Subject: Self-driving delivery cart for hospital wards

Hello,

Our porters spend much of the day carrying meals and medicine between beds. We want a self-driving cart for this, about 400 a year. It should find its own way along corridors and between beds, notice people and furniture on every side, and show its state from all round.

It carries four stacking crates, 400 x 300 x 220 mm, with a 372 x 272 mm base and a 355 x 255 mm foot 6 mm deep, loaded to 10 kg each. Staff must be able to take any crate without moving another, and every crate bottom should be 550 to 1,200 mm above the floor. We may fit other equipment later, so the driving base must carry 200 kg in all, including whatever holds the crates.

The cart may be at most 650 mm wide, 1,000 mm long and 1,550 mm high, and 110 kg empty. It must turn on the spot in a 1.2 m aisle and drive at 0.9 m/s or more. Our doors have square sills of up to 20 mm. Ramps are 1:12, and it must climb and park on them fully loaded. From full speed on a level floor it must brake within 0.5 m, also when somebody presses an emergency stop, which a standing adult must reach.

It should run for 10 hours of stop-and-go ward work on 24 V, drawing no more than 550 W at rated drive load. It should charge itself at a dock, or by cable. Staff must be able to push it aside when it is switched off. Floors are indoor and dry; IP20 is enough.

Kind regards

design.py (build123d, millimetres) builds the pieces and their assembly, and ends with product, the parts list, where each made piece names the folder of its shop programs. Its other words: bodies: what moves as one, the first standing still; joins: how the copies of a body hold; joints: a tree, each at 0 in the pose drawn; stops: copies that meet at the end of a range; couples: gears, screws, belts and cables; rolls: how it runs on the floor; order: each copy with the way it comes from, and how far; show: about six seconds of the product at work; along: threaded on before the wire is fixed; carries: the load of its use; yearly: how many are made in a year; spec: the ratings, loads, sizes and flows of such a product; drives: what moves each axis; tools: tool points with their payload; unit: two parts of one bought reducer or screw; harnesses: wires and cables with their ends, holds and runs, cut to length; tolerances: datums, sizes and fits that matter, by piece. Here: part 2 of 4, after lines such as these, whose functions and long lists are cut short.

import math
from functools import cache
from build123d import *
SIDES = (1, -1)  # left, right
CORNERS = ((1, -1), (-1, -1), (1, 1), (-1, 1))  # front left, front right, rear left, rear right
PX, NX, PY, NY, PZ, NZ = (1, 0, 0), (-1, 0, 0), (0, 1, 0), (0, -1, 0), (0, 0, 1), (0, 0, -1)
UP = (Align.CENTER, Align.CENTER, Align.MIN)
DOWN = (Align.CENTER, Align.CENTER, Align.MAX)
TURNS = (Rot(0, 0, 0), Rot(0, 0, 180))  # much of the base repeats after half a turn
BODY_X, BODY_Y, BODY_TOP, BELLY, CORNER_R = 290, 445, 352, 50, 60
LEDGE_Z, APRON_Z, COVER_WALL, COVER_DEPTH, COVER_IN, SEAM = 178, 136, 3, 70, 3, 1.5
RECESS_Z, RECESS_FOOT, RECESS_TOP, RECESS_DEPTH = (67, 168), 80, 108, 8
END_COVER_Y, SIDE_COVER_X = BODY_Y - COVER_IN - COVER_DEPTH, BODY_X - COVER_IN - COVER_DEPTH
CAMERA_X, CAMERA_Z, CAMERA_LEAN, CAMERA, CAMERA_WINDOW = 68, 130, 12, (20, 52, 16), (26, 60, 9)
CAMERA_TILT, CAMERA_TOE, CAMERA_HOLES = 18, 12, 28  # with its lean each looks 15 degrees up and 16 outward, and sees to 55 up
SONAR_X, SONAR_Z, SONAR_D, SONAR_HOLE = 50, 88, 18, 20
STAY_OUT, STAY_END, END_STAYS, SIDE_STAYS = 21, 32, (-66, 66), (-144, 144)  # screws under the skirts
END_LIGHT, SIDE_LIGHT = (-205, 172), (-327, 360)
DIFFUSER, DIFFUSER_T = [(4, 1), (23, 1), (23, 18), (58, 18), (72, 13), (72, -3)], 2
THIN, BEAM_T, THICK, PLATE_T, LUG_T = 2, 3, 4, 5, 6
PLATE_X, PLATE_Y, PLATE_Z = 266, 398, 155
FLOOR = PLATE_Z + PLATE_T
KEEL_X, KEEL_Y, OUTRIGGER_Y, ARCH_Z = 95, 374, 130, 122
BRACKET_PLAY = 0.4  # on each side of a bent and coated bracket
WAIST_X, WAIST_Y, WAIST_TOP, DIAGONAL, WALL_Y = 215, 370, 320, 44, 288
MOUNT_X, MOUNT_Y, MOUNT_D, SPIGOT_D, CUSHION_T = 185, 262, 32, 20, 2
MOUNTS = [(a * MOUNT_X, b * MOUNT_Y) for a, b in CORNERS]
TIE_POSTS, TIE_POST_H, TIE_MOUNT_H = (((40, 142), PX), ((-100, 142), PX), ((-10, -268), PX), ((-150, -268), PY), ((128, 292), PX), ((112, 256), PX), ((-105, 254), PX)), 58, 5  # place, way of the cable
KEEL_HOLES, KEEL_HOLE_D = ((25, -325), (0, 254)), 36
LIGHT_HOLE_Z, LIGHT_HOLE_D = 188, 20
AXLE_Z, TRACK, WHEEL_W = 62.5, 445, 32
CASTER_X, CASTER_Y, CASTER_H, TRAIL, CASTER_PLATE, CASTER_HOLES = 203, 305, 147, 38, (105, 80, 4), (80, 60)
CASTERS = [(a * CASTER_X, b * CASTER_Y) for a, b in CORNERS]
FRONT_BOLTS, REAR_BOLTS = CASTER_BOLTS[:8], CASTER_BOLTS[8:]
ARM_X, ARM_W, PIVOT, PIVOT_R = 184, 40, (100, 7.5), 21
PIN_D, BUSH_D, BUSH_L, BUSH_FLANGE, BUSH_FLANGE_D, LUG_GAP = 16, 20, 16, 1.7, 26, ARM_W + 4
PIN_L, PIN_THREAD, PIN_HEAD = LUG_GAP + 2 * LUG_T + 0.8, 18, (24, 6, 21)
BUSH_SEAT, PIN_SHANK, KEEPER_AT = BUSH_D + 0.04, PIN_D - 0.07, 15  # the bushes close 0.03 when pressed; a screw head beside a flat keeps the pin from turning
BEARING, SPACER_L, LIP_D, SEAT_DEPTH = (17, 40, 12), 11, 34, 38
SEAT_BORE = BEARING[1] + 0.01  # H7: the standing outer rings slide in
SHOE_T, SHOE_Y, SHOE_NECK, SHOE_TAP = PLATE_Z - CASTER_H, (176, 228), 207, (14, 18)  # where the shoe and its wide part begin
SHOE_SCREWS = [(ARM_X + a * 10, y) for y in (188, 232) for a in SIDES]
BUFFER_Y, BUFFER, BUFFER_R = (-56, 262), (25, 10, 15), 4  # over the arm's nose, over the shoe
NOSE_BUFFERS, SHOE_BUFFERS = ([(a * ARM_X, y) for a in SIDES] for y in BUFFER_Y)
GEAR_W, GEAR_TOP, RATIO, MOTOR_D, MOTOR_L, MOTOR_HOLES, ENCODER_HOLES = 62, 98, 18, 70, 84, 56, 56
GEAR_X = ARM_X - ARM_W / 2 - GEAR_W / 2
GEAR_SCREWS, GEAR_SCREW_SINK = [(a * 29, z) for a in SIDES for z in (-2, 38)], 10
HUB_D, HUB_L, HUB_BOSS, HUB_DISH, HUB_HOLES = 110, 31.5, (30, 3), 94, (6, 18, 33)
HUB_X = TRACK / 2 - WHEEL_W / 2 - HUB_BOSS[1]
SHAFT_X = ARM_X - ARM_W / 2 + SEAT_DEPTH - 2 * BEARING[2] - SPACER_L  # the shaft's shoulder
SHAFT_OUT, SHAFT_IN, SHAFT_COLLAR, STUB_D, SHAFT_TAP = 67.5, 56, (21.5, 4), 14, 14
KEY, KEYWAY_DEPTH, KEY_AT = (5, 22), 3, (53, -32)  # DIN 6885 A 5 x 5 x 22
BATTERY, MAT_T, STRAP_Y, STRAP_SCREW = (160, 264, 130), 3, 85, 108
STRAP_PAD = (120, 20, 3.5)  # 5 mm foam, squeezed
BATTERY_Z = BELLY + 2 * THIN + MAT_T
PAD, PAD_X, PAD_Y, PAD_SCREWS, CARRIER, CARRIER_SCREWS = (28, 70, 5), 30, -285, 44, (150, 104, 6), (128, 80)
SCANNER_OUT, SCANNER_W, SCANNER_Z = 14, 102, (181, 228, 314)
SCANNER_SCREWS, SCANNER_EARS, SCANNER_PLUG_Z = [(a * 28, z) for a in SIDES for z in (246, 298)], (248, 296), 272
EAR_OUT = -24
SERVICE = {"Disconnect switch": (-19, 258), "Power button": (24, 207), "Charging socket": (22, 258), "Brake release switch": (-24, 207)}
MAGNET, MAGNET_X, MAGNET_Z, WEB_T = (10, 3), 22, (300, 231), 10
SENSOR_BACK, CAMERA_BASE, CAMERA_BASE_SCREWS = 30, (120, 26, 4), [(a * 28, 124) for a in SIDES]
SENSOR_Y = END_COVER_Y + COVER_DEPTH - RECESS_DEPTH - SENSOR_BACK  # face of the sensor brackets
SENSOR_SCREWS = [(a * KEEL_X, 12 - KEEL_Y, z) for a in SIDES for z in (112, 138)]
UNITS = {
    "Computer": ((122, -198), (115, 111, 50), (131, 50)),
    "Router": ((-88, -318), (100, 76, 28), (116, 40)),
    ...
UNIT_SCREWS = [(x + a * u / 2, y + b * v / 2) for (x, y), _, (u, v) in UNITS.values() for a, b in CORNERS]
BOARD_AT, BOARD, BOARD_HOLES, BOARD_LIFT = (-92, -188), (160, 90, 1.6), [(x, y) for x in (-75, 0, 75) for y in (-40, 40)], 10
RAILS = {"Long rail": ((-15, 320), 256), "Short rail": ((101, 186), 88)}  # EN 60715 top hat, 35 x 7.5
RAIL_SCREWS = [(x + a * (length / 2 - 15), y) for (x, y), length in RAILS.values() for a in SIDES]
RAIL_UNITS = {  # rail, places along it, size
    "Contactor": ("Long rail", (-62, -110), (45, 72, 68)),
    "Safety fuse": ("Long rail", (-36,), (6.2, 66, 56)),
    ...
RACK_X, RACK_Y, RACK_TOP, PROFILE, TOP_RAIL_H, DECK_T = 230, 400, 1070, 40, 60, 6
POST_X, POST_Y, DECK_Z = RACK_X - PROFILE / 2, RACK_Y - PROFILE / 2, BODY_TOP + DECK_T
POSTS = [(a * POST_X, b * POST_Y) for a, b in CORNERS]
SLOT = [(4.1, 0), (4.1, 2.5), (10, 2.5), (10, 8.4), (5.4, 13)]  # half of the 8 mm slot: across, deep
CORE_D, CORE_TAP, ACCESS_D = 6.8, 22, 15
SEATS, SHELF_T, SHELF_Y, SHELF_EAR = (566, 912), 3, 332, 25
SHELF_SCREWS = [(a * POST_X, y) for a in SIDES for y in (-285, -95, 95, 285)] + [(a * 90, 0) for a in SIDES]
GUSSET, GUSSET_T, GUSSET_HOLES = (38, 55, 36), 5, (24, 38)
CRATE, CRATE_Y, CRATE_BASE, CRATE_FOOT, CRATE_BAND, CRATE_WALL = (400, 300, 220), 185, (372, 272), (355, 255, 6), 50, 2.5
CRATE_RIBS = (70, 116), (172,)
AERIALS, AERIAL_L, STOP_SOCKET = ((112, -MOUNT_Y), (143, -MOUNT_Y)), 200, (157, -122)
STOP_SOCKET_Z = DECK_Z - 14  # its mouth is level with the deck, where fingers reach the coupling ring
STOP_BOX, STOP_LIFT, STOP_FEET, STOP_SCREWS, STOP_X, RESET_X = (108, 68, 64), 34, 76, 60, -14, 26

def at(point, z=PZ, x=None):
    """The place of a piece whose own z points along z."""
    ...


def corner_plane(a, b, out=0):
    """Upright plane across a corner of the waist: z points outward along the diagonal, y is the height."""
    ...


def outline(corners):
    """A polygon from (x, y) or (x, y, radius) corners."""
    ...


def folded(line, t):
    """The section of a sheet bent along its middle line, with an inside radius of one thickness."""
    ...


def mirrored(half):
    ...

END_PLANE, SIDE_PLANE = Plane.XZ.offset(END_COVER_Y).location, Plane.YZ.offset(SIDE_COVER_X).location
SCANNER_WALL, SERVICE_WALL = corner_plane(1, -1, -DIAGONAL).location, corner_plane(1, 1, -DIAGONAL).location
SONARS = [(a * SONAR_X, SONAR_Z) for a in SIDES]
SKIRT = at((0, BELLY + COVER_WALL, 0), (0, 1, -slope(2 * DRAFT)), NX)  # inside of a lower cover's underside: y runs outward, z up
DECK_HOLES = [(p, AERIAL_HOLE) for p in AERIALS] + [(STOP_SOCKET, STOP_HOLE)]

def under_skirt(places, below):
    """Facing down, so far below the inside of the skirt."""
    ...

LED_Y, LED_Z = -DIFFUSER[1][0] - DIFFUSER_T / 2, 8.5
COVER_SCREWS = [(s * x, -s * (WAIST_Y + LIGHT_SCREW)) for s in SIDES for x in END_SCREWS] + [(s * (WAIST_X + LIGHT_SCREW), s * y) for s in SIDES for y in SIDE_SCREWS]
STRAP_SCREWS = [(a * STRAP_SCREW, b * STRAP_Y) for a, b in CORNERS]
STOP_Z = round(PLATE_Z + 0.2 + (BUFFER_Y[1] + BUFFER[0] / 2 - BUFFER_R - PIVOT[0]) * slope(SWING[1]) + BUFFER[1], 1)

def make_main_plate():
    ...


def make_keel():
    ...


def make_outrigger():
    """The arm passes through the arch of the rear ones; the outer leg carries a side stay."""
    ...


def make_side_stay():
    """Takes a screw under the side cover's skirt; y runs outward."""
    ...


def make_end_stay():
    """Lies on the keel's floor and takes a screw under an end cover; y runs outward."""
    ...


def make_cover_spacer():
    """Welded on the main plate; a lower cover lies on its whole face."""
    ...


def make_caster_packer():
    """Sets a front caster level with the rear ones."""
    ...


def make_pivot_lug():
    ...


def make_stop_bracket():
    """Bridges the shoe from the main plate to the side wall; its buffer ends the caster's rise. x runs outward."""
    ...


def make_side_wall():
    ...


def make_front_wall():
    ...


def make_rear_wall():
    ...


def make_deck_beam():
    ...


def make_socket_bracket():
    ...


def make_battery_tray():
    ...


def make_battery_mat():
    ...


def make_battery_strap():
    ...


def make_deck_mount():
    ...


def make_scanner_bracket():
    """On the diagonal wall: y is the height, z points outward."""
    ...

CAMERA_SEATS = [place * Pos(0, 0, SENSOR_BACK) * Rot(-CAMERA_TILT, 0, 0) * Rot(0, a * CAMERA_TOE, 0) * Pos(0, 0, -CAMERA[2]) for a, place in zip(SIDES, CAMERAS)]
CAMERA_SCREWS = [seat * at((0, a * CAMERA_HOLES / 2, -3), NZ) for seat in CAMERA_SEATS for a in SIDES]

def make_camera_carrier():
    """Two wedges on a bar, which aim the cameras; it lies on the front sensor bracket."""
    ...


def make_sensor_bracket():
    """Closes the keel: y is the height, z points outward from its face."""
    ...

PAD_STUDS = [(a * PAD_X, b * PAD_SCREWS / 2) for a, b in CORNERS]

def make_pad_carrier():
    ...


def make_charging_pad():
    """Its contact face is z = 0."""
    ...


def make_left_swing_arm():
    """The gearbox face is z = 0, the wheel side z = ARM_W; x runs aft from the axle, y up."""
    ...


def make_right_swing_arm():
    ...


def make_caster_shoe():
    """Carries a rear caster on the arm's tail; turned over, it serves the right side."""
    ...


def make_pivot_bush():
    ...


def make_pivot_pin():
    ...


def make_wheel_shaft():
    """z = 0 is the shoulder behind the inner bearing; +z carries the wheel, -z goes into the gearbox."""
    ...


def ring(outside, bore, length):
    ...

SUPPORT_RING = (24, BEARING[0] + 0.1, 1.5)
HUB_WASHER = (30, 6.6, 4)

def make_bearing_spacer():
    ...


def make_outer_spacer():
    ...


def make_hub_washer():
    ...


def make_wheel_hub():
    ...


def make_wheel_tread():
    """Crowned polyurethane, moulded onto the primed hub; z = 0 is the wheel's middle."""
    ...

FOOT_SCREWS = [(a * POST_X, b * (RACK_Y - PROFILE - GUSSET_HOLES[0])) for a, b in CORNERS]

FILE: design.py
def make_deck_plate():
    with BuildPart() as deck:
        with BuildSketch():
            RectangleRounded(2 * RACK_X + 8, 2 * RACK_Y + 8, 7)
            with Locations(MOUNTS):
                Circle(5, mode=Mode.SUBTRACT)
            for place, d in DECK_HOLES:
                with Locations(place):
                    Circle(d / 2, mode=Mode.SUBTRACT)
        extrude(amount=DECK_T)
        with Locations([at((x, y, 0), NZ) for x, y in POSTS]):
            CounterSinkHole(4.5, 8.96, counter_sink_angle=90)
        with Locations([at((x, y, 0), NZ) for x, y in FOOT_SCREWS]):
            CounterSinkHole(3.3, 6.72, counter_sink_angle=90)
    return deck.part


def make_shelf():
    """Screwed under the rails of a tier; each crate's foot drops into a bay, behind two ears"""
    with BuildPart() as shelf:
        with BuildSketch() as plan:
            RectangleRounded(2 * RACK_X - 12, 2 * SHELF_Y, 5)
            with GridLocations(2 * RACK_X, 2 * RACK_Y, 2, 2):  # clear of the gussets
                RectangleRounded(2 * PROFILE, 2 * (PROFILE + GUSSET[0] + 2), 2, mode=Mode.SUBTRACT)
            with GridLocations(0, 2 * CRATE_Y, 1, 2):
                RectangleRounded(CRATE_FOOT[0] + 5, CRATE_FOOT[1] + 5, 12, mode=Mode.SUBTRACT)
            with GridLocations(0, 2 * SHELF_Y, 1, 2):
                Rectangle(CRATE_FOOT[0] + 5 - 2 * SHELF_EAR, CRATE_FOOT[1], mode=Mode.SUBTRACT)
            fillet(plan.vertices().filter_by(lambda v: abs(v.X) < CRATE_FOOT[0] / 2 + 4 - SHELF_EAR), 5)
            with Locations(SHELF_SCREWS):
                Circle(3.3, mode=Mode.SUBTRACT)
        extrude(amount=-SHELF_T)
    return shelf.part


def make_stop_box_bracket():
    x, top = STOP_BOX[0] / 2 + 3, STOP_LIFT - BEAM_T / 2
    section = Plane.XZ * folded(mirrored([(STOP_FEET + 11, BEAM_T / 2), (x, BEAM_T / 2), (x, top)]), BEAM_T)
    with BuildPart() as bracket:
        extrude(section, PROFILE / 2, both=True)
        with GridLocations(2 * STOP_FEET, 0, 2, 1):
            Hole(3.3)
        with GridLocations(STOP_SCREWS, 0, 2, 1):
            Hole(2.25)
    return bracket.part


# ---------------------------------------------------------------- bought: rack fittings and running gear


def make_crate():
    """Stacking crate of the 400 x 300 module; z = 0 is its seat, and the foot hangs below."""
    length, width, high = CRATE
    top = high - CRATE_FOOT[2]
    with BuildPart() as crate:
        for z, grow in ((0, 0), (top, 8)):
            with BuildSketch(Plane.XY.offset(z)):
                RectangleRounded(CRATE_BASE[0] + grow, CRATE_BASE[1] + grow, 12)
        loft()
        # Rim: a band between two flanges
        for z, thick, less in ((top - 5, 5, 0), (top - CRATE_BAND, 4, 0), (top - CRATE_BAND, CRATE_BAND, 12)):
            with BuildSketch(Plane.XY.offset(z)):
                RectangleRounded(length - less, width - less, 18 - less / 2)
            extrude(amount=thick)
        # Four ribs down each short side, and one beside each corner of the long sides
        for plane, places, base, rim in zip((Plane.XZ, Plane.YZ), CRATE_RIBS, CRATE_BASE, CRATE):
            with BuildSketch(*[plane.offset(a * place) for a in SIDES for place in places]):
                Polygon(*mirrored([(base / 2 - 1, 0), (base / 2 + 2, 44), (rim / 2 - 1, top - CRATE_BAND), (rim / 2 - 1, top)]), align=None)
            extrude(amount=1.5, both=True)
        with BuildSketch():
            RectangleRounded(*CRATE_FOOT[:2], 10)
        extrude(amount=-CRATE_FOOT[2])
        # Inside
        for z, grow in ((CRATE_WALL, 0), (top, 8)):
            with BuildSketch(Plane.XY.offset(z)):
                RectangleRounded(CRATE_BASE[0] + grow - 2 * CRATE_WALL, CRATE_BASE[1] + grow - 2 * CRATE_WALL, 12 - CRATE_WALL)
        loft(mode=Mode.SUBTRACT)
        with BuildSketch(Plane.XY.offset(top)):
            RectangleRounded(length - 12 - 2 * CRATE_WALL, width - 12 - 2 * CRATE_WALL, 12 - CRATE_WALL)
        extrude(amount=4 - CRATE_BAND, mode=Mode.SUBTRACT)
        with BuildSketch(Plane.XY.offset(CRATE_WALL)):
            RectangleRounded(CRATE_FOOT[0] - 2 * CRATE_WALL, CRATE_FOOT[1] - 2 * CRATE_WALL, 10 - CRATE_WALL)
        extrude(amount=-CRATE_FOOT[2], mode=Mode.SUBTRACT)
        # Closed hand grips under the rim
        with Locations([(a * (length / 2 - 1.5), 0, top - 5) for a in SIDES]):
            Box(3, 140, 16, align=DOWN)
    return crate.part


def make_gusset():
    """Die-cast corner bracket: its short leg lies along x on z = 0, its long leg along z on x = 0."""
    short, long, wide = GUSSET
    side = Plane.XZ * outline([(0, 0), (short, 0), (short, GUSSET_T + 1), (GUSSET_T + 1, long), (0, long)])
    with BuildPart() as gusset:
        extrude(side, wide / 2, both=True)
        with Locations((GUSSET_T, 0, GUSSET_T)):
            Box(short, wide - 6, long, align=(Align.MIN, Align.CENTER, Align.MIN), mode=Mode.SUBTRACT)
        with Locations(at((GUSSET_HOLES[0], 0, 0)), at((0, 0, GUSSET_HOLES[1]), PX)):
            Hole(3.3)
    return gusset.part


def make_slot_nut():
    """z = 0 is the profile's face; x runs along the slot."""
    with BuildPart() as nut:
        with Locations((0, 0, -SLOT[1][1])):
            Box(18, 16, 5, align=DOWN)
            Box(18, 7.8, 2, align=UP)
        Hole(3)
    return nut.part


def make_end_cap():
    with BuildPart() as cap:
        with BuildSketch():
            RectangleRounded(PROFILE, TOP_RAIL_H, 3)
        extrude(amount=3)
        chamfer(cap.edges().group_by(Axis.Z)[-1], 1)
        Cylinder(CORE_D / 2 + 0.02, 9, align=DOWN)
    return cap.part


def make_caster_plate():
    """Top plate and king pin; z = 0 is the mounting face."""
    with BuildPart() as plate:
        with BuildSketch():
            RectangleRounded(*CASTER_PLATE[:2], 10)
            with GridLocations(*CASTER_HOLES, 2, 2):
                Circle(4.5, mode=Mode.SUBTRACT)
        extrude(amount=-CASTER_PLATE[2])
        Cylinder(34, 10, align=DOWN)
        Cylinder(10, 20, align=DOWN)
        with Locations((0, 0, -17.1)):
            Cylinder(17, 4, align=DOWN)
    return plate.part


def make_caster_fork():
    axle = AXLE_Z - CASTER_H
    leg = outline([(-28, -14), (TRAIL - 10, axle - 14, 12), (TRAIL + 16, axle - 14, 12), (28, -14)])
    with BuildPart() as fork:
        with Locations((0, 0, -10)):
            Cylinder(37, 7, align=DOWN)
        fillet(fork.edges().group_by(Axis.Z)[-1], 2)
        Hole(10.05)
        for x in (20, -23):
            extrude(Plane.YZ.offset(x) * leg, 3)
        with Locations(at((0, TRAIL, axle), PX)):
            Cylinder(6, 46)
        with BuildSketch(*[Plane((a * 23, TRAIL, axle), z_dir=(a, 0, 0)) for a in SIDES]):
            RegularPolygon(6.5, 6, major_radius=False)
        extrude(amount=6)
    return fork.part


def make_caster_wheel():
    w = WHEEL_W / 2
    half = [(6.05, 19.8), (16, 19.8), (18, 6), (44, 6), (47, w), (AXLE_Z, w, 9)]
    section = Plane.XZ * outline([(c[0], -c[1], *c[2:]) for c in half] + half[::-1])
    with BuildPart() as wheel:
        revolve(section)
    return wheel.part


def make_gearbox_case():
    """Planetary stage on a bevel head; the origin is on the axle, +x toward the wheel."""
    head = Plane.YZ * outline(mirrored([(20, -22, 4), (35, -8, 4), (35, 48, 3)]))
    with BuildPart() as case:
        extrude(head, GEAR_W / 2, both=True)
        with Locations((0, 0, GEAR_TOP)):
            Cylinder(30, GEAR_TOP - 40, align=DOWN)
        with BuildSketch(Plane.XY.offset(GEAR_TOP)):
            RectangleRounded(MOTOR_D, MOTOR_D, 6)
            with GridLocations(MOTOR_HOLES, MOTOR_HOLES, 2, 2):
                Circle(2, mode=Mode.SUBTRACT)
        extrude(amount=-8)
        with BuildSketch(Plane.YZ.offset(GEAR_W / 2)):  # pilot, which also shuts the bearings in
            Circle(SEAT_BORE / 2 - 0.02)
            Circle(LIP_D / 2, mode=Mode.SUBTRACT)
        extrude(amount=2.8)
        with Locations(at((0, 0, 0), PX)):
            Hole(12.03)
        with Locations(at((-12.4, 0, 0), PX)):
            Cylinder(19.5, 9.6, mode=Mode.SUBTRACT)
        Cylinder(6.03, GEAR_TOP, align=UP, mode=Mode.SUBTRACT)
        Cylinder(12, 22.2, align=UP, mode=Mode.SUBTRACT)
        with Locations((0, 0, GEAR_TOP)):
            CounterBoreHole(11, 20.02, 2.5, 26.2)
        with Locations([at((GEAR_W / 2, y, z), PX) for y, z in GEAR_SCREWS]):
            Hole(3, 13)
    return case.part


def make_gearbox_output():
    """Hollow shaft with its crown wheel; z runs toward the wheel."""
    with BuildPart() as output:
        Cylinder(12, GEAR_W - 3)
        with Locations((0, 0, -11.6)):
            Cone(19, 13, 3.6, align=UP)
            Cylinder(19, 5.4, align=DOWN)
        Hole(STUB_D / 2)
        Box(STUB_D / 2 + 2.3, KEY[0], GEAR_W, align=(Align.MIN, Align.CENTER, Align.CENTER), mode=Mode.SUBTRACT)
    return output.part


def make_gearbox_input():
    with BuildPart() as shaft:
        with Locations((0, 0, 13)):
            Cone(7.8, 11.4, 6, align=UP)
            Cylinder(6, GEAR_TOP - 20, align=UP)
        with Locations((0, 0, GEAR_TOP - 4)):
            Cylinder(10, 22, align=DOWN)
            Hole(4, 18)
    return shaft.part


LEAD_Z, BRAKE_D, BRAKE_L, ENCODER_H, ENCODER_LEADS = 62, 66, 28, 22, 14
MOTOR_TOP = MOTOR_L + BRAKE_L


def make_motor_stator():
    """With the housing of its spring-applied brake on the tail."""
    with BuildPart() as stator:
        with BuildSketch():
            RectangleRounded(MOTOR_D, MOTOR_D, 6)
            with GridLocations(MOTOR_HOLES, MOTOR_HOLES, 2, 2):
                Circle(2.25, mode=Mode.SUBTRACT)
        extrude(amount=6)
        Cylinder(MOTOR_D / 2 - 0.5, MOTOR_L, align=UP)
        chamfer(stator.edges().group_by(Axis.Z)[-1], 1.5)
        Cylinder(BRAKE_D / 2, MOTOR_TOP, align=UP)
        Cylinder(20, 2, align=DOWN)
        with Locations(at((0, 0, LEAD_Z), PY)):
            Cylinder(8, MOTOR_D / 2 + 8, align=UP)
        with Locations((0, 0, 11.8)):
            Cylinder(20.5, MOTOR_L - 23.6, align=UP, mode=Mode.SUBTRACT)
        Hole(4.03)
        with Locations([(a * ENCODER_HOLES / 2, 0, MOTOR_TOP) for a in SIDES]):
            Hole(1.5, 8)
    return stator.part


def make_motor_rotor():
    with BuildPart() as rotor:
        with Locations((0, 0, -21)):
            Cylinder(4.005, MOTOR_TOP + 35, align=UP)
        with Locations((0, 0, 12)):
            Cylinder(20, MOTOR_L - 24, align=UP)
    return rotor.part


def make_encoder():
    with BuildPart() as encoder:
        with BuildSketch():
            SlotOverall(ENCODER_HOLES + 9, 12)
        extrude(amount=2)
        Cylinder(22, ENCODER_H, align=UP)
        fillet(encoder.edges().group_by(Axis.Z)[-1], 2)
        with Locations([at((a * ENCODER_LEADS / 2, 0, ENCODER_H / 2), PY) for a in SIDES]):
            Cylinder(5, 28, align=UP)
        Hole(4.5, 16)
        with GridLocations(ENCODER_HOLES, 0, 2, 1):
            Hole(1.7)
    return encoder.part


def make_key():
    with BuildPart() as key:
        with BuildSketch(Plane((0, 0, 0), x_dir=PZ, z_dir=PX)):
            SlotOverall(KEY[1], KEY[0])
        extrude(amount=KEY[0])
    return key.part


def make_buffer():
    with BuildPart() as buffer:
        Cylinder(BUFFER[0] / 2, BUFFER[1], align=UP)
        fillet(buffer.edges().group_by(Axis.Z)[-1], BUFFER_R)
        Cylinder(3, BUFFER[2], align=DOWN)
    return buffer.part


def make_strap_pad():
    with BuildPart() as pad:
        Box(*STRAP_PAD, align=UP)
    return pad.part


def make_tie_post():
    """Stands on the main plate; the cable lies along x on its saddle."""
    with BuildPart() as post:
        Cylinder(2, 5, align=DOWN)
        Cylinder(4, TIE_POST_H, align=UP)
        with Locations((0, 0, TIE_POST_H - 3)):
            Box(10, 9, 6)
            Box(5.5, 9, 2.5, mode=Mode.SUBTRACT)
    return post.part


def make_tie_mount():
    with BuildPart() as mount:
        Box(19, 19, 1.2, align=UP)
        Box(9, 6, TIE_MOUNT_H, align=UP)
        with Locations((0, 0, 1.2)):
            Box(5.5, 6, 2.4, align=UP, mode=Mode.SUBTRACT)
    return mount.part


def grommet(hole, sheet, wall=2.5):
    with BuildPart() as part:
        Cylinder(hole / 2, sheet, align=DOWN)
        Cylinder(hole / 2 + 2, 2, align=UP)
        with Locations((0, 0, -sheet)):
            Cone(hole / 2 - 0.5, hole / 2 + 1, 2, align=DOWN)
        Hole(hole / 2 - wall)
    return part.part


# ---------------------------------------------------------------- bought: electric units

SOCKETS = {"USB-A": (16, 8, 12), "USB-C": (12, 6.5, 6.5), "RJ45": (13.5, 13, 13), "SB50": (35.5, 16, 15), "barrel": (9.5, 9.5), "SMA": (8, 4), "M12 8": (15, 9),
           "M8 4": (11, 7), "Micro-Fit 2x5": (15.9, 6.9, 6), "Micro-Fit 2x4": (12.9, 6.9, 6), "Micro-Fit 2x3": (9.9, 6.9, 6), "Micro-Fit 2x2": (6.9, 6.9, 6)}


def plug(by, point, out=PZ, row=PX):
    return {"by": by, "at": point, "out": out, "row": row}


def terminal(point, ways=1, pitch=5, d=3.5, out=PZ, row=PX):
    return {"by": "ferrule", "at": point, "out": out, "row": row, "ways": ways, "pitch": pitch, "d": d}


def top_of(name):
    return (UNITS[name][1] if name in UNITS else RAIL_UNITS[name][2])[2]


PC_FACE = -UNITS["Computer"][1][1] / 2
PORTS = {
    "Computer": {"board": plug("USB-A", (-42, PC_FACE, 38), NY), "power": plug("barrel", (-42, PC_FACE, 16), NY), "lan": plug("RJ45", (-18, PC_FACE, 36), NY),
                 "right": plug("USB-A", (14, PC_FACE, 36), NY), "left": plug("USB-A", (40, PC_FACE, 36), NY), "audio": plug("USB-A", (-28, -PC_FACE, 42), PY),
                 "scans": plug("USB-A", (4, -PC_FACE, 38), PY)},
    "Router": {"power": plug("barrel", (-36, 20, top_of("Router"))), "lan": plug("RJ45", (30, 20, top_of("Router"))),
               "aerial 1": plug("SMA", (36, -22, top_of("Router"))), "aerial 2": plug("SMA", (16, -22, top_of("Router")))},
    "Speaker": {"lead": plug("lead", (-25, 16, 28), NX, PY)},
    "Motor controller": {
        "encoder 2": plug("Micro-Fit 2x5", (-56, -28, 32)), "motor 2": terminal((-24, -28, 32), 3, 7, 4.5), "motor 1": terminal((24, -28, 32), 3, 7, 4.5), "encoder 1": plug("Micro-Fit 2x5", (56, -28, 32)),
        "bus": plug("Micro-Fit 2x2", (-58, 2, 32)), "bus on": plug("Micro-Fit 2x2", (0, 2, 32)), "enable": terminal((56, 2, 32), 2),
        "plus": terminal((-50, 28, 32), d=6), "minus": terminal((-16, 28, 32), d=6)},
    "Converter": {"in": terminal((-14, 32, 36), 2, 8, 4.5), "board": terminal((-18, 6, 36), 3), "safety": terminal((8, 34, 36), 2)},
    "Contactor": {"front": terminal((6, -24, 68), d=6), "rear": terminal((0, 26, 68), d=6), "coil": terminal((-12, 0, 68), 4, row=PY)},
    "Distribution block": {way: terminal((0, 15 * (way - 3), 46), d=6) for way in range(1, 6)},
    "Fuse block": {"in": terminal((0, -30, 46), d=6), "through": terminal((0, -15, 46), d=6), "2 A": terminal((0, 4, 46)), "10 A": terminal((0, 24, 46), d=4.5)},
    "Charge relay": {"front": terminal((0, -27, 64), d=6), "rear": terminal((0, 30, 64), d=6), "coil": terminal((0, -10, 64), 2)},
    "Charge diode": {"dock": terminal((-6, 10, 64), d=6), "cable": terminal((7, 4, 64), d=6), "out": terminal((-6, 33, 64), d=6), "live": terminal((-2, -14, 64), 2)},
    "Main fuse": {"pack": terminal((0, -30, 60), d=6), "switch": terminal((0, -10, 60), d=6), "charge": terminal((0, 33, 60), d=6)},
    "Safety fuse": {"in": terminal((0, -24, 56)), "out": terminal((0, 24, 56))},
    "Brake terminal": {name: terminal((0, y, 56), 2, row=PY) for name, y in (("left", -24), ("right", -8), ("in", 24))},
    "Safety controller": {
        "front": plug("Micro-Fit 2x5", (20, -34, 70)), "stop": plug("Micro-Fit 2x3", (0, -34, 70)), "enable": terminal((-24, 4, 70), 2), "supply": terminal((-2, 6, 70), 2),
        "left": plug("Micro-Fit 2x4", (-18, -16, 70)), "right": plug("Micro-Fit 2x4", (-22, 18, 70)), "rear": plug("Micro-Fit 2x5", (20, -14, 70)), "coils": terminal((14, 22, 70), 8, 4, 3),
        "service": terminal((-16, 36, 70), 6, 4, 3), "scans": plug("USB-C", (34, -24, 56), PX, PY)},
    "Battery": {"socket": plug("SB50", (20, 116, BATTERY[2])), "data": plug("M8 4", (-28, 116, BATTERY[2]))},
    "Safety scanner": {"socket": plug("M12 8", (0, SCANNER_PLUG_Z, -SCANNER_W / 2), NZ)},
    "Depth camera": {"socket": plug("USB-C", (0, 0, 0), NZ, PY)},
    "Ultrasonic sensor": {"socket": plug("M8 4", (0, 0, -12), NZ)},
    "Motor stator": {"lead": plug("lead", (0, MOTOR_D / 2 + 8, LEAD_Z), PY)},
    "Encoder": {name: plug("lead", (a * ENCODER_LEADS / 2, 28, ENCODER_H / 2), PY) for name, a in (("safe", 1), ("drive", -1))},
    "End light strip": {"socket": plug("JST PH 4", (END_LIGHT[0] + 5, LED_Y - 5, LED_Z), NX, PZ)},
    "Side light strip": {"socket": plug("JST PH 4", (SIDE_LIGHT[0] + 5, LED_Y - 5, LED_Z), NX, PZ)},
    "Disconnect switch": {"in": terminal((-4, -4, -34), d=6, out=NZ), "out": terminal((4, 4, -34), d=6, out=NZ)},
    "Power button": {"contact": terminal((0, 0, -30), 2, 8, out=NZ)},
    "Charging socket": {"poles": terminal((0, 0, -24), 2, 9, 5, NZ), "pilot": terminal((0, -7, -24), 2, 4, 2.5, NZ)},
    "Brake release switch": {"contacts": terminal((0, 0, -30), 5, 4, 3, NZ)},
    "Aerial socket": {"lead": plug("lead", (0, 0, -12), NZ)},
    "Stop socket": {"lead": plug("lead", (0, 0, -14), NZ)},
    "Stop box": {"lead": plug("lead", (STOP_BOX[0] / 2 + 18, 0, 16), PX, PY), "link": plug("lead", (-STOP_BOX[0] / 2 - 18, 0, 16), NX, PY)},
}


def port_rooms(name):
    """The mouths of a unit's sockets and terminals."""
    with BuildPart() as rooms:
        for port in PORTS[name].values():
            with Locations(at(port["at"], port["out"], port["row"])):
                if port["by"] == "ferrule":
                    with GridLocations(port["pitch"], 0, port["ways"], 1):
                        Cylinder(port["d"] / 2, 8, align=DOWN)
                elif len(size := SOCKETS.get(port["by"], ())) == 3:
                    Box(size[0] + 0.4, size[1] + 0.4, size[2] + 0.2, align=DOWN)
                    Box(size[0] - 4, 1.6, size[2] + 0.2, align=DOWN, mode=Mode.SUBTRACT)  # contact carrier
                elif size:
                    Cylinder(size[0] / 2 + 0.2, size[1] + 0.2, align=DOWN)
                    Cylinder(1, size[1] + 0.2, align=DOWN, mode=Mode.SUBTRACT)  # centre pin
    return rooms.part


def flanged_unit(name, fins=0):
    _, (length, width, high), holes = UNITS[name]
    rooms = port_rooms(name)
    with BuildPart() as unit:
        with BuildSketch():
            RectangleRounded(length, width, 5)
        extrude(amount=high)
        chamfer(unit.edges().group_by(Axis.Z)[-1], 1)
        with BuildSketch():
            RectangleRounded(holes[0] + 12, holes[1] + 12, 4)
            with GridLocations(*holes, 2, 2):
                Circle(2.25, mode=Mode.SUBTRACT)
        extrude(amount=2)
        if fins:
            with Locations((0, 0, high)):
                with GridLocations(7, 0, fins, 1):
                    Box(4, width - 14, 4, align=DOWN, mode=Mode.SUBTRACT)
        if rooms:
            add(rooms, mode=Mode.SUBTRACT)
    return unit.part


def rail_foot(deep, high):
    """Clips over the lips of a 35 mm rail; z = 0 is the plate under the rail."""
    return Plane.YZ * outline(mirrored([(17.6, 7.5), (17.6, 6.4), (17, 6.4), (18.5, 3), (deep / 2, 3), (deep / 2, high - 4), (deep / 2 - 3, high)]))


def make_rail_end_stop():
    side = rail_foot(48, 35)
    with BuildPart() as stop:
        extrude(side, 2.6, both=True)
    return stop.part


def rail_unit(name):
    wide, deep, high = RAIL_UNITS[name][2]
    side = rail_foot(deep, high)
    rooms = port_rooms(name)
    with BuildPart() as unit:
        extrude(side, wide / 2, both=True)
        if name == "Main fuse":
            with Locations((0, 12, high)):
                Box(12, 22, 4, align=UP)
        add(rooms, mode=Mode.SUBTRACT)
    return unit.part


def mounting_rail(name):
    length = RAILS[name][1]
    section = Plane.YZ * outline(mirrored([(13.5, 0), (13.5, 6.5), (17.5, 6.5), (17.5, 7.5), (12.5, 7.5), (12.5, 1)]))
    with BuildPart() as rail:
        extrude(section, length / 2, both=True)
        with GridLocations(length - 30, 0, 2, 1):
            Hole(2.25)
    return rail.part


def make_battery():
    rooms = port_rooms("Battery")
    with BuildPart() as pack:
        Box(*BATTERY, align=UP)
        fillet(pack.edges(), 4)
        with BuildSketch(Plane.YZ):  # carrying handle
            with Locations((0, BATTERY[2])):
                RectangleRounded(116, 56, 12)
                RectangleRounded(100, 40, 6, mode=Mode.SUBTRACT)
        extrude(amount=9, both=True)
        add(rooms, mode=Mode.SUBTRACT)
    return pack.part


def make_safety_scanner():
    """Hangs head down; y is the height, z points outward from its axis."""
    r = SCANNER_W / 2
    plan = Plane.ZX.offset(SCANNER_Z[1]) * outline([(-r, -r, 4), (r, -r, r - 1), (r, r, r - 1), (-r, r, 4)])
    rooms = port_rooms("Safety scanner")
    with BuildPart() as body:
        extrude(plan, SCANNER_Z[2] - SCANNER_Z[1])
        chamfer(body.edges().group_by(Axis.Y)[-1], 3)
        with Locations([at((a * r, y, EAR_OUT - SCANNER_OUT), (a, 0, 0)) for a in SIDES for y in SCANNER_EARS]):
            Hole(2.5, 10)
        add(rooms, mode=Mode.SUBTRACT)
    return body.part


def make_scanner_window():
    low, high, _ = SCANNER_Z
    section = outline([(0, low), (36, low, 2), (36, low + 7), (35, low + 7), (44, high - 8), (46, high - 8), (46, high), (0, high)])
    with BuildPart() as hood:
        revolve(section, Axis.Y)
    return hood.part


def make_depth_camera():
    rooms = port_rooms("Depth camera")
    with BuildPart() as camera:
        with BuildSketch():
            RectangleRounded(*CAMERA[:2], 9)
        extrude(amount=CAMERA[2])
        with Locations([(0, y, CAMERA[2]) for y in (-16, -3, 16)]):
            Hole(4.5, 1)
        with GridLocations(0, CAMERA_HOLES, 1, 2):
            Hole(1.5, 8)
        add(rooms, mode=Mode.SUBTRACT)
    return camera.part


def make_ultrasonic_sensor():
    """M18 barrel; z = 0 is the face of its bracket."""
    with BuildPart() as sensor:
        with Locations((0, 0, -12)):
            Cylinder(SONAR_D / 2, 46, align=UP)
        with BuildSketch():
            RegularPolygon(11, 6, major_radius=False)
        extrude(amount=4)
        with Locations((0, 0, 34)):
            Hole(7, 1)
    return sensor.part


def panel_unit(name, front_d, front_h, back):
    """A unit in a 22.3 hole, held by its ring nut; z = 0 is the panel's face."""
    rooms = port_rooms(name)
    with BuildPart() as unit:
        Cylinder(front_d / 2, front_h, align=UP)
        chamfer(unit.edges().group_by(Axis.Z)[-1], 1)
        Cylinder(11, back, align=DOWN)
        with Locations((0, 0, front_h)):
            if name == "Disconnect switch":
                Box(8, front_d - 6, 14, align=UP)
            elif name == "Power button":
                Cylinder(9, 2, align=UP)
            elif name == "Brake release switch":
                Box(2, 9, 12, mode=Mode.SUBTRACT)  # keyhole
            else:
                with GridLocations(9, 0, 2, 1):
                    Hole(2.5, 12)
                with Locations((-2, -7), (2, -7)):  # pilot contacts, bridged by the charger's plug
                    Hole(1, 12)
        add(rooms, mode=Mode.SUBTRACT)
    return unit.part


def bulkhead_socket(d, flange, sheet, below, above):
    """Comes from below against a sheet whose top is z = 0."""
    with BuildPart() as socket:
        with Locations((0, 0, -below)):
            Cylinder(d / 2, below + above, align=UP)
        with BuildSketch(Plane.XY.offset(-sheet)):
            RegularPolygon(flange / 2, 6, major_radius=False)
        extrude(amount=-3)
    return socket.part


def make_stop_socket():
    with BuildPart() as socket:
        add(bulkhead_socket(16, 19, BEAM_T, 14, 14))
        with Locations((0, 0, 14)):
            Hole(6, 9)  # M12 x 1, IEC 61076-2-101
    return socket.part


STOP_PLUG_L = 44


def make_stop_plug():
    with BuildPart() as body:
        Cylinder(6, 8, align=DOWN)
        Cylinder(7.5, 30, align=UP)
        with Locations((0, 0, 30)):
            Cone(6.5, 4, STOP_PLUG_L - 30, align=UP)
    return body.part


def make_aerial():
    section = Plane.XZ * outline([(3.175, 0), (6.5, 0), (6.5, 52), (5, 56), (4, AERIAL_L, 3), (0, AERIAL_L), (0, 8), (3.175, 8)])
    with BuildPart() as aerial:
        revolve(section)
    return aerial.part


def make_stop_box():
    with BuildPart() as box:
        with BuildSketch():
            RectangleRounded(*STOP_BOX[:2], 7)
        extrude(amount=STOP_BOX[2] / 2 - 4)
        with Locations([at((a * STOP_BOX[0] / 2, 0, 16), (a, 0, 0)) for a in SIDES]):
            Cylinder(8, 18, align=UP)  # its cable glands; the front box's second one is plugged
        with GridLocations(STOP_SCREWS, 0, 2, 1):
            Hole(2, 11)
    return box.part


def make_stop_box_lid():
    with BuildPart() as lid:
        with BuildSketch(Plane.XY.offset(STOP_BOX[2])):
            RectangleRounded(*STOP_BOX[:2], 7)
        extrude(amount=-STOP_BOX[2] / 2 - 4)
        fillet(lid.edges().group_by(Axis.Z)[-1], 3)
        with Locations((0, 0, STOP_BOX[2])):
            with GridLocations(STOP_BOX[0] - 16, STOP_BOX[1] - 16, 2, 2):
                Hole(3.5, 8)
            with Locations((STOP_X, 0), (RESET_X, 0)):
                Hole(11, 20)
    return lid.part


def make_stop_button():
    section = Plane.XZ * outline([(0, -20), (11, -20), (11, 0), (15, 0), (15, 16), (11, 18), (11, 30), (20, 34), (20, 50, 7), (0, 52)])
    with BuildPart() as button:
        revolve(section)
    return button.part


def make_reset_button():
    section = Plane.XZ * outline([(0, -20), (11, -20), (11, 0), (14.5, 0), (14.5, 11, 2), (11, 11), (11, 13), (0, 13)])
    with BuildPart() as button:
        revolve(section)
    return button.part


# ---------------------------------------------------------------- standard parts

CAP_HEADS = {3: (5.5, 2.5), 4: (7, 3), 5: (8.5, 4), 6: (10, 5), 8: (13, 6)}  # across, key
BUTTON_HEADS = {3: (5.7, 1.65, 2), 4: (7.6, 2.2, 2.5), 5: (9.5, 2.75, 3), 6: (10.5, 3.3, 4), 8: (14, 4.4, 5)}  # across, high, key
NUTS = {4: (7, 3.2, 5), 5: (8, 4.7, 6.2), 6: (10, 5.2, 7), 8: (13, 6.8, 9.2), 10: (16, 8.4, 11.4)}  # across flats, high, high with nylon insert
M8_WASHER, M10_WASHER = (16, 8.4, 1.6), (20, 10.5, 2)


def screw(head, d, length, key, top, deep):
    section = Plane.XZ * outline([(0, -length), (0.4 * d, -length), (d / 2, 0.1 * d - length), *head, (0, top)])
    with BuildPart() as part:
        revolve(section)
        with BuildSketch(Plane.XY.offset(top)):
            RegularPolygon(key / 2, 6, major_radius=False)
        extrude(amount=-deep, mode=Mode.SUBTRACT)
    return part.part


@cache
def cap_screw(d, length):
    across, key = CAP_HEADS[d]
    return screw([(d / 2, 0), (across / 2, 0), (across / 2, 0.9 * d), (0.45 * across, d)], d, length, key, d, 0.55 * d)


@cache
def button_screw(d, length):
    across, high, key = BUTTON_HEADS[d]
    return screw([(d / 2, 0), (across / 2, 0), (across / 2, 0.15 * high), (0.45 * across, 0.45 * high), (0.62 * key, high)], d, length, key, high, 0.6 * high)


@cache
def sunk_screw(d, length):
    return screw([(d / 2, -0.62 * d), (1.12 * d, 0)], d, length, BUTTON_HEADS[d][2], 0, 0.44 * d)


@cache
def shoulder_screw(shoulder, threaded):
    """M5; its 6 mm shoulder seats on steel, so the plastic bears only the rubber washer's squeeze."""
    return screw([(2.5, -shoulder), (3, -shoulder), (3, 0), (6, 0), (6, 2), (5.2, 2.8)], 5, shoulder + threaded, 3, 2.8, 2)


@cache
def hex_nut(d, flats, high, insert=0):
    with BuildPart() as nut:
        with BuildSketch():
            RegularPolygon(flats / 2, 6, major_radius=False)
        extrude(amount=high)
        if insert:
            Cylinder(0.45 * flats, insert, align=UP)
        Hole(d / 2)
    return nut.part


def make_magnet():
    with BuildPart() as magnet:
        Cylinder(MAGNET[0] / 2, MAGNET[1], align=UP)
    return magnet.part


def make_clinch_nut():
    with BuildPart() as nut:
        Cylinder(4.35, 2, align=UP)
        Cylinder(3.2, 0.9, align=DOWN)
        Hole(2.5)
    return nut.part


def lock_nut(d):
    return hex_nut(d, *NUTS[d])


def hex_bolt(d, length, flats, high, tapped=0):
    """A hexagon bolt; tapped from the top, it is a spacer."""
    with BuildPart() as bolt:
        with BuildSketch():
            RegularPolygon(flats / 2, 6, major_radius=False)
        extrude(amount=high)
        Cylinder(d / 2, length, align=DOWN)
        if tapped:
            with Locations((0, 0, high)):
                Hole(d / 2, tapped)
    return bolt.part


# ---------------------------------------------------------------- places


def on_axle(x):
    """Both sides, x from the middle; the piece's z points outward, its x up."""
    return [at((a * x, 0, AXLE_Z), (a, 0, 0), PZ) for a in SIDES]


def on_pivot(out, way):
    """Both sides, out from the middle of the arm; way 1 points outward."""
    return [at((a * (ARM_X + out), PIVOT[0], AXLE_Z + PIVOT[1]), (a * way, 0, 0), PY) for a in SIDES]


def both_ends(*places):
    return [turn * place for turn in TURNS for place in places]


def level(points, z, way=PZ):
    return [at((x, y, z), way, PX) for x, y in points]


def copies(places, piece):
    return [place * piece for place in places]


MOTOR_Z, BOARD_Z = AXLE_Z + GEAR_TOP, FLOOR + BOARD_LIFT
MOTORS = [(a * GEAR_X, 0) for a in SIDES]
SHOE_BOLTS = [(a * x, y) for a in SIDES for x, y in SHOE_SCREWS]
SENSOR_PLANE = Plane.XZ.offset(SENSOR_Y).location
RECESS_PLANE = END_PLANE * Pos(0, 0, COVER_DEPTH - RECESS_DEPTH)
SOFT_T = 1  # rubber washers take up the scatter of the formed walls
END_LEDGE, SIDE_LEDGE = Pos(0, -WAIST_Y, LEDGE_Z + SOFT_T), at((WAIST_X, 0, LEDGE_Z + SOFT_T), PZ, PY)
LEDGE_SCREW, SKIRT_SCREW = (COVER_WALL + SOFT_T + DIFFUSER_T, 8), (COVER_WALL + SOFT_T, 6)  # shoulder, thread
SKIRT_SCREWS = both_ends(*[plane * place for plane, stays in ((END_PLANE, END_STAYS), (SIDE_PLANE, SIDE_STAYS)) for place in under_skirt(stays, SKIRT_SCREW[0])])
CARRIER_Z = BELLY + THIN
PAD_BOLTS = [(x, PAD_Y + y) for x, y in PAD_STUDS]
CARRIER_BOLTS = [(a * CARRIER_SCREWS[0] / 2, PAD_Y + b * CARRIER_SCREWS[1] / 2) for a, b in CORNERS]
PAD_WASHER = (11, 5.3, 1.2)
RING_Z = CARRIER_Z + CARRIER[2] + PAD_WASHER[2] + NUTS[5][1]
STOP_BOXES = both_ends(Pos(0, POST_Y, RACK_TOP + STOP_LIFT))  # rear, front
PLACES = {
    **{name: [Pos(*spot, FLOOR)] for name, (spot, _, _) in UNITS.items()},
    **{name: [Pos(x, RAILS[rail][0][1], FLOOR) for x in spots] for name, (rail, spots, _) in RAIL_UNITS.items()},
    **{name: [SERVICE_WALL * Pos(*spot)] for name, spot in SERVICE.items()},
    "Battery": [Pos(0, 0, BATTERY_Z)],
    "Safety scanner": both_ends(corner_plane(1, -1, SCANNER_OUT).location),
    "Depth camera": [SENSOR_PLANE * seat for seat in CAMERA_SEATS],
    "Ultrasonic sensor": both_ends(*[SENSOR_PLANE * Pos(*spot) for spot in SONARS]),
    "Motor stator": level(MOTORS, MOTOR_Z),
    "Encoder": level(MOTORS, MOTOR_Z + MOTOR_TOP),
    "End light strip": both_ends(END_LEDGE),
    "Side light strip": both_ends(SIDE_LEDGE * Pos(sum(SIDE_LIGHT), 0, 2 * LED_Z) * Rot(0, 180, 0)),
    "Aerial socket": level(AERIALS, WAIST_TOP),
    "Stop socket": level([STOP_SOCKET], STOP_SOCKET_Z),
    "Stop box": STOP_BOXES,
}

# Gussets: the long leg is on a post; the short one on the deck, under a side rail or under a top rail
FOOT_GUSSETS = [at((a * POST_X, b * (RACK_Y - PROFILE), DECK_Z), PZ, (0, -b, 0)) for a, b in CORNERS]
TIER_GUSSETS = [at((a * POST_X, b * (RACK_Y - PROFILE), z), NZ, (0, -b, 0)) for z in SEATS for a in SIDES for b in SIDES]
TOP_GUSSETS = [at((a * (RACK_X - PROFILE), b * POST_Y, RACK_TOP - TOP_RAIL_H), NZ, (-a, 0, 0)) for a, b in CORNERS]
GUSSETS = FOOT_GUSSETS + TIER_GUSSETS + TOP_GUSSETS
POST_FIXINGS = [place * at((0, 0, GUSSET_HOLES[1]), PX, PZ) for place in GUSSETS]
RAIL_FIXINGS = [place * Pos(GUSSET_HOLES[0], 0, 0) for place in TIER_GUSSETS + TOP_GUSSETS]
SHELF_FIXINGS = [at((x, y, z), NZ, PY if y else PX) for z in SEATS for x, y in SHELF_SCREWS]
STOP_FIXINGS = both_ends(*[Pos(a * STOP_FEET, POST_Y, RACK_TOP) for a in SIDES])
TOP_RAIL_Z = RACK_TOP - TOP_RAIL_H / 2
# The stop cable runs under the lower shelf, up the rear left post and over the top rail
TIE_MOUNTS = [("Shelf-1", at((RACK_X - PROFILE + 2, y, SEATS[0] - SHELF_T), NZ, PY)) for y in (-10, 125, 260)]
TIE_MOUNTS += [("Post-3", at((RACK_X - PROFILE, POST_Y, z), NX, PZ)) for z in (630, 760, 890)] + [("Top rail-2", at((160, RACK_Y, TOP_RAIL_Z), PY, PZ))]
# The link between the stop boxes runs down the rear top rail, under the upper shelf's right side and up the front top rail
TIE_MOUNTS += [("Top rail-2", at((-160, RACK_Y, TOP_RAIL_Z), PY, NZ))]
TIE_MOUNTS += [("Shelf-2", at((PROFILE - RACK_X - 2, y, SEATS[1] - SHELF_T), NZ, NY)) for y in (260, 130, 0, -130, -260)]
TIE_MOUNTS += [("Top rail-1", at((-160, -RACK_Y, TOP_RAIL_Z), NY, PZ))]

if __name__ == "__main__":
    clinch_nut, slot_nut, ring_nut = make_clinch_nut(), make_slot_nut(), hex_nut(22, 27, 5)
    assembly = Compound(children=[
        Pos(0, 0, PLATE_Z) * make_main_plate(),  # Main plate-1
        Pos(0, 0, BELLY) * make_keel(),  # Keel-1
        Pos(0, 0, BELLY + THIN) * make_battery_tray(),  # Battery tray-1
        *copies([at((a * KEEL_X, b * (OUTRIGGER_Y + THICK / 2), BELLY), (0, -a, 0), (a, 0, 0)) for a, b in CORNERS], make_outrigger()),  # Outrigger
        *copies([at((a * (ARM_X + b * (LUG_GAP + LUG_T) / 2), PIVOT[0], AXLE_Z + PIVOT[1]), PX, PY) for a, b in CORNERS], make_pivot_lug()),  # Pivot lug
        *copies([at((x, y, STOP_Z), PZ, (x, 0, 0)) for x, y in SHOE_BUFFERS], make_stop_bracket()),  # Stop bracket
        *copies(both_ends(*[SIDE_PLANE * SKIRT * Pos(x, 0) for x in SIDE_STAYS]), make_side_stay()),  # Side stay
        *copies(both_ends(*[Pos(x, END_COVER_Y, BELLY + THIN) for x in END_STAYS]), make_end_stay()),  # End stay
        *copies([at((a * (WAIST_X - THIN / 2), 0, FLOOR), PX, PY) for a in SIDES], make_side_wall()),  # Side wall
        Pos() * make_front_wall(),  # Front wall-1
        TURNS[1] * make_rear_wall(),  # Rear wall-1
        *copies(both_ends(Pos(0, -MOUNT_Y, WAIST_TOP)), make_deck_beam()),  # Deck beam
        Pos(*STOP_SOCKET, STOP_SOCKET_Z) * make_socket_bracket(),  # Socket bracket-1
        *copies(level(MOUNTS, WAIST_TOP), make_deck_mount()),  # Deck mount
        *copies(level(MOUNTS, WAIST_TOP - BEAM_T, NZ), cap_screw(8, 16)),  # Mount screw, thread lock
        *copies(level(COVER_SCREWS, FLOOR), make_cover_spacer()),  # Cover spacer
        *copies(level(KEEL_HOLES, FLOOR), grommet(KEEL_HOLE_D, PLATE_T)),  # Keel grommet
        *copies(both_ends(corner_plane(-1, -1, -DIAGONAL).location * Pos(0, LIGHT_HOLE_Z)), grommet(LIGHT_HOLE_D, THIN)),  # Wall grommet
        *copies([at((*spot, FLOOR), PZ, way) for spot, way in TIE_POSTS], make_tie_post()),  # Tie post

        *copies(level(CASTERS, CASTER_H), make_caster_plate()),  # Caster plate
        *copies(level(CASTERS, CASTER_H), make_caster_fork()),  # Caster fork
        *copies([at((x, y + TRAIL, AXLE_Z), PX) for x, y in CASTERS], make_caster_wheel()),  # Caster wheel
        *copies(level(CASTERS[:2], CASTER_H), make_caster_packer()),  # Caster packer
        *copies(level(FRONT_BOLTS, CASTER_H - CASTER_PLATE[2], NZ), hex_bolt(8, 30, 13, 5.3)),  # Caster bolt
        *copies(level(FRONT_BOLTS, FLOOR), lock_nut(8)),  # Caster nut

        *copies([at((0, 0, CASTER_H + SHOE_T / 2), (0, 0, a), (a, 0, 0)) for a in SIDES], make_caster_shoe()),  # Caster shoe
        *copies(level(SHOE_BOLTS, PLATE_Z), cap_screw(8, 20)),  # Shoe screw, thread lock
        *copies(level(REAR_BOLTS, CASTER_H - CASTER_PLATE[2], NZ), hex_bolt(8, 12, 13, 5.3)),  # Rear caster bolt, thread lock

        at((ARM_X - ARM_W / 2, 0, AXLE_Z), PX, PY) * make_left_swing_arm(),  # Left swing arm-1
        at((ARM_W / 2 - ARM_X, 0, AXLE_Z), NX, NY) * make_right_swing_arm(),  # Right swing arm-1
        *copies(on_pivot(-ARM_W / 2, 1) + on_pivot(ARM_W / 2, -1), make_pivot_bush()),  # Pivot bush
        *copies(on_pivot(LUG_GAP / 2 + LUG_T, -1), make_pivot_pin()),  # Pivot pin
        *copies(on_pivot(LUG_GAP / 2 + LUG_T - PIN_L, -1), ring(*M10_WASHER)),  # Pivot washer
        *copies(on_pivot(LUG_GAP / 2 + LUG_T - PIN_L - M10_WASHER[2], -1), lock_nut(10)),  # Pivot nut
        *copies([Pos(0, 0, KEEPER_AT) * place for place in on_pivot(LUG_GAP / 2 + LUG_T, 1)], cap_screw(5, 6)),  # Keeper screw, thread lock
        *copies(level(NOSE_BUFFERS, PLATE_Z, NZ) + level(SHOE_BUFFERS, STOP_Z, NZ), make_buffer()),  # Buffer
        *copies(level(NOSE_BUFFERS, FLOOR) + level(SHOE_BUFFERS, STOP_Z + THICK), lock_nut(6)),  # Buffer nut
        *copies(on_axle(SHAFT_X) + on_axle(SHAFT_X + BEARING[2] + SPACER_L), ring(24.4, BEARING[0], BEARING[2])),  # Bearing inner ring
        *copies(on_axle(SHAFT_X) + on_axle(SHAFT_X + BEARING[2] + SPACER_L), ring(BEARING[1], 24.5, BEARING[2])),  # Bearing outer ring
        *copies(on_axle(SHAFT_X + BEARING[2]), make_bearing_spacer()),  # Bearing spacer
        *copies(on_axle(SHAFT_X + BEARING[2]), make_outer_spacer()),  # Outer spacer
        *copies(on_axle(HUB_X - SUPPORT_RING[2]), ring(*SUPPORT_RING)),  # Support ring
        *copies(on_axle(SHAFT_X), make_wheel_shaft()),  # Wheel shaft
        *copies([place * Pos(d / 2 - KEYWAY_DEPTH, 0, z) for z, d in zip(KEY_AT, (BEARING[0], STUB_D)) for place in on_axle(SHAFT_X)], make_key()),  # Key
        *copies(on_axle(HUB_X), make_wheel_hub()),  # Wheel hub
        *copies(on_axle(TRACK / 2), make_wheel_tread()),  # Wheel tread
        *copies(on_axle(HUB_X + HUB_L), make_hub_washer()),  # Hub washer
        *copies(on_axle(HUB_X + HUB_L + HUB_WASHER[2]), button_screw(6, 16)),  # Hub screw, thread lock
        *copies(both_ends(Pos(GEAR_X, 0, AXLE_Z)), make_gearbox_case()),  # Gearbox case
        *copies(on_axle(GEAR_X), make_gearbox_output()),  # Gearbox output
        *copies(level(MOTORS, AXLE_Z), make_gearbox_input()),  # Gearbox input
        *copies(both_ends(*[at((ARM_X + ARM_W / 2 - GEAR_SCREW_SINK, y, AXLE_Z + z), PX) for y, z in GEAR_SCREWS]), cap_screw(6, 40)),  # Gearbox screw, thread lock
        *copies(PLACES["Motor stator"], make_motor_stator()),  # Motor stator
        *copies(PLACES["Motor stator"], make_motor_rotor()),  # Motor rotor
        *copies([place * Pos(a * MOTOR_HOLES / 2, b * MOTOR_HOLES / 2, 6) for place in PLACES["Motor stator"] for a, b in CORNERS], cap_screw(4, 12)),  # Motor screw, thread lock
        *copies(PLACES["Encoder"], make_encoder()),  # Encoder
        *copies([place * Pos(a * ENCODER_HOLES / 2, 0, 2) for place in PLACES["Encoder"] for a in SIDES], cap_screw(3, 8)),  # Encoder screw

        Pos(0, 0, BATTERY_Z - MAT_T) * make_battery_mat(),  # Battery mat-1
        *copies(PLACES["Battery"], make_battery()),  # Battery
        *copies([Pos(0, -b * STRAP_Y, FLOOR) for b in SIDES], make_battery_strap()),  # Battery strap
        *copies([Pos(0, -b * STRAP_Y, BATTERY_Z + BATTERY[2]) for b in SIDES], make_strap_pad()),  # Strap pad
        *copies(level(STRAP_SCREWS, FLOOR + THIN), button_screw(5, 8)),  # Strap screw, thread lock
        Pos(0, PAD_Y, CARRIER_Z) * make_pad_carrier(),  # Pad carrier-1
        *copies(level([(a * PAD_X, PAD_Y) for a in SIDES], CARRIER_Z - PAD[2], NZ), make_charging_pad()),  # Charging pad
        *copies(level(PAD_BOLTS, CARRIER_Z - PAD[2], NZ), sunk_screw(5, 25)),  # Pad screw
        *copies(level(PAD_BOLTS, CARRIER_Z + CARRIER[2]), ring(*PAD_WASHER)),  # Pad washer
        *copies(level(PAD_BOLTS, RING_Z - NUTS[5][1]) + level(PAD_BOLTS[2:], RING_Z + 1.2), hex_nut(5, *NUTS[5][:2])),  # Pad nut
        *copies(level(CARRIER_BOLTS, BELLY, NZ), button_screw(5, 16)),  # Carrier screw
        *copies(level(CARRIER_BOLTS, CARRIER_Z + CARRIER[2]), lock_nut(5)),  # Carrier nut

        *copies(both_ends(SENSOR_PLANE), make_sensor_bracket()),  # Sensor bracket
        *copies(both_ends(*[at((x - math.copysign(2 * THIN + BRACKET_PLAY, x), y, z), (-x, 0, 0)) for x, y, z in SENSOR_SCREWS]), clinch_nut),  # Sensor bracket nut
        *copies(both_ends(*[at((x, y, z), (x, 0, 0)) for x, y, z in SENSOR_SCREWS]), button_screw(5, 8)),  # Sensor bracket screw
        *copies(PLACES["Depth camera"], make_depth_camera()),  # Depth camera
        *copies([SENSOR_PLANE * place for place in CAMERA_SCREWS], cap_screw(3, 8)),  # Camera screw
        SENSOR_PLANE * make_camera_carrier(),  # Camera carrier-1
        *copies([SENSOR_PLANE * Pos(*spot, CAMERA_BASE[2]) for spot in CAMERA_BASE_SCREWS], button_screw(4, 12)),  # Camera carrier screw
        *copies([SENSOR_PLANE * at((*spot, -THIN), NZ) for spot in CAMERA_BASE_SCREWS], lock_nut(4)),  # Camera carrier nut
        *copies(PLACES["Ultrasonic sensor"], make_ultrasonic_sensor()),  # Ultrasonic sensor
        *copies([place * at((0, 0, -THIN), NZ, PX) for place in PLACES["Ultrasonic sensor"]], hex_nut(SONAR_D, 22, 4)),  # Barrel nut
        *copies(both_ends(SCANNER_WALL), make_scanner_bracket()),  # Scanner bracket
        *copies(both_ends(*[SCANNER_WALL * Pos(*spot, THIN) for spot in SCANNER_SCREWS]), clinch_nut),  # Scanner bracket nut
        *copies(both_ends(*[SCANNER_WALL * at((*spot, -THIN), NZ) for spot in SCANNER_SCREWS]), button_screw(5, 8)),  # Scanner bracket screw
        *copies(PLACES["Safety scanner"], make_safety_scanner()),  # Safety scanner
        *copies(PLACES["Safety scanner"], make_scanner_window()),  # Scanner window
        *copies([place * at((a * (SCANNER_W / 2 + BRACKET_PLAY + THIN), y, EAR_OUT - SCANNER_OUT), (a, 0, 0)) for place in PLACES["Safety scanner"] for a in SIDES for y in SCANNER_EARS], button_screw(5, 8)),  # Scanner screw

        *copies(PLACES["Computer"], flanged_unit("Computer", 14)),  # Computer
        *copies(PLACES["Router"], flanged_unit("Router")),  # Router
        *copies(PLACES["Speaker"], flanged_unit("Speaker", 5)),  # Speaker
        *copies(PLACES["Motor controller"], flanged_unit("Motor controller")),  # Motor controller
        *copies(PLACES["Converter"], flanged_unit("Converter")),  # Converter
        *copies(level(UNIT_SCREWS, FLOOR + 2) + level(RAIL_SCREWS, FLOOR + 1), button_screw(4, 6)),  # Unit screw
        Pos(*RAILS["Long rail"][0], FLOOR) * mounting_rail("Long rail"),  # Long rail-1
        Pos(*RAILS["Short rail"][0], FLOOR) * mounting_rail("Short rail"),  # Short rail-1
        *copies(PLACES["Contactor"], rail_unit("Contactor")),  # Contactor
        *copies(PLACES["Distribution block"], rail_unit("Distribution block")),  # Distribution block
        *copies(PLACES["Charge relay"], rail_unit("Charge relay")),  # Charge relay
        *copies(PLACES["Fuse block"], rail_unit("Fuse block")),  # Fuse block
        *copies(PLACES["Charge diode"], rail_unit("Charge diode")),  # Charge diode
        *copies(PLACES["Main fuse"], rail_unit("Main fuse")),  # Main fuse
        *copies(PLACES["Safety fuse"], rail_unit("Safety fuse")),  # Safety fuse
        *copies(PLACES["Brake terminal"], rail_unit("Brake terminal")),  # Brake terminal
        *copies(PLACES["Safety controller"], rail_unit("Safety controller")),  # Safety controller
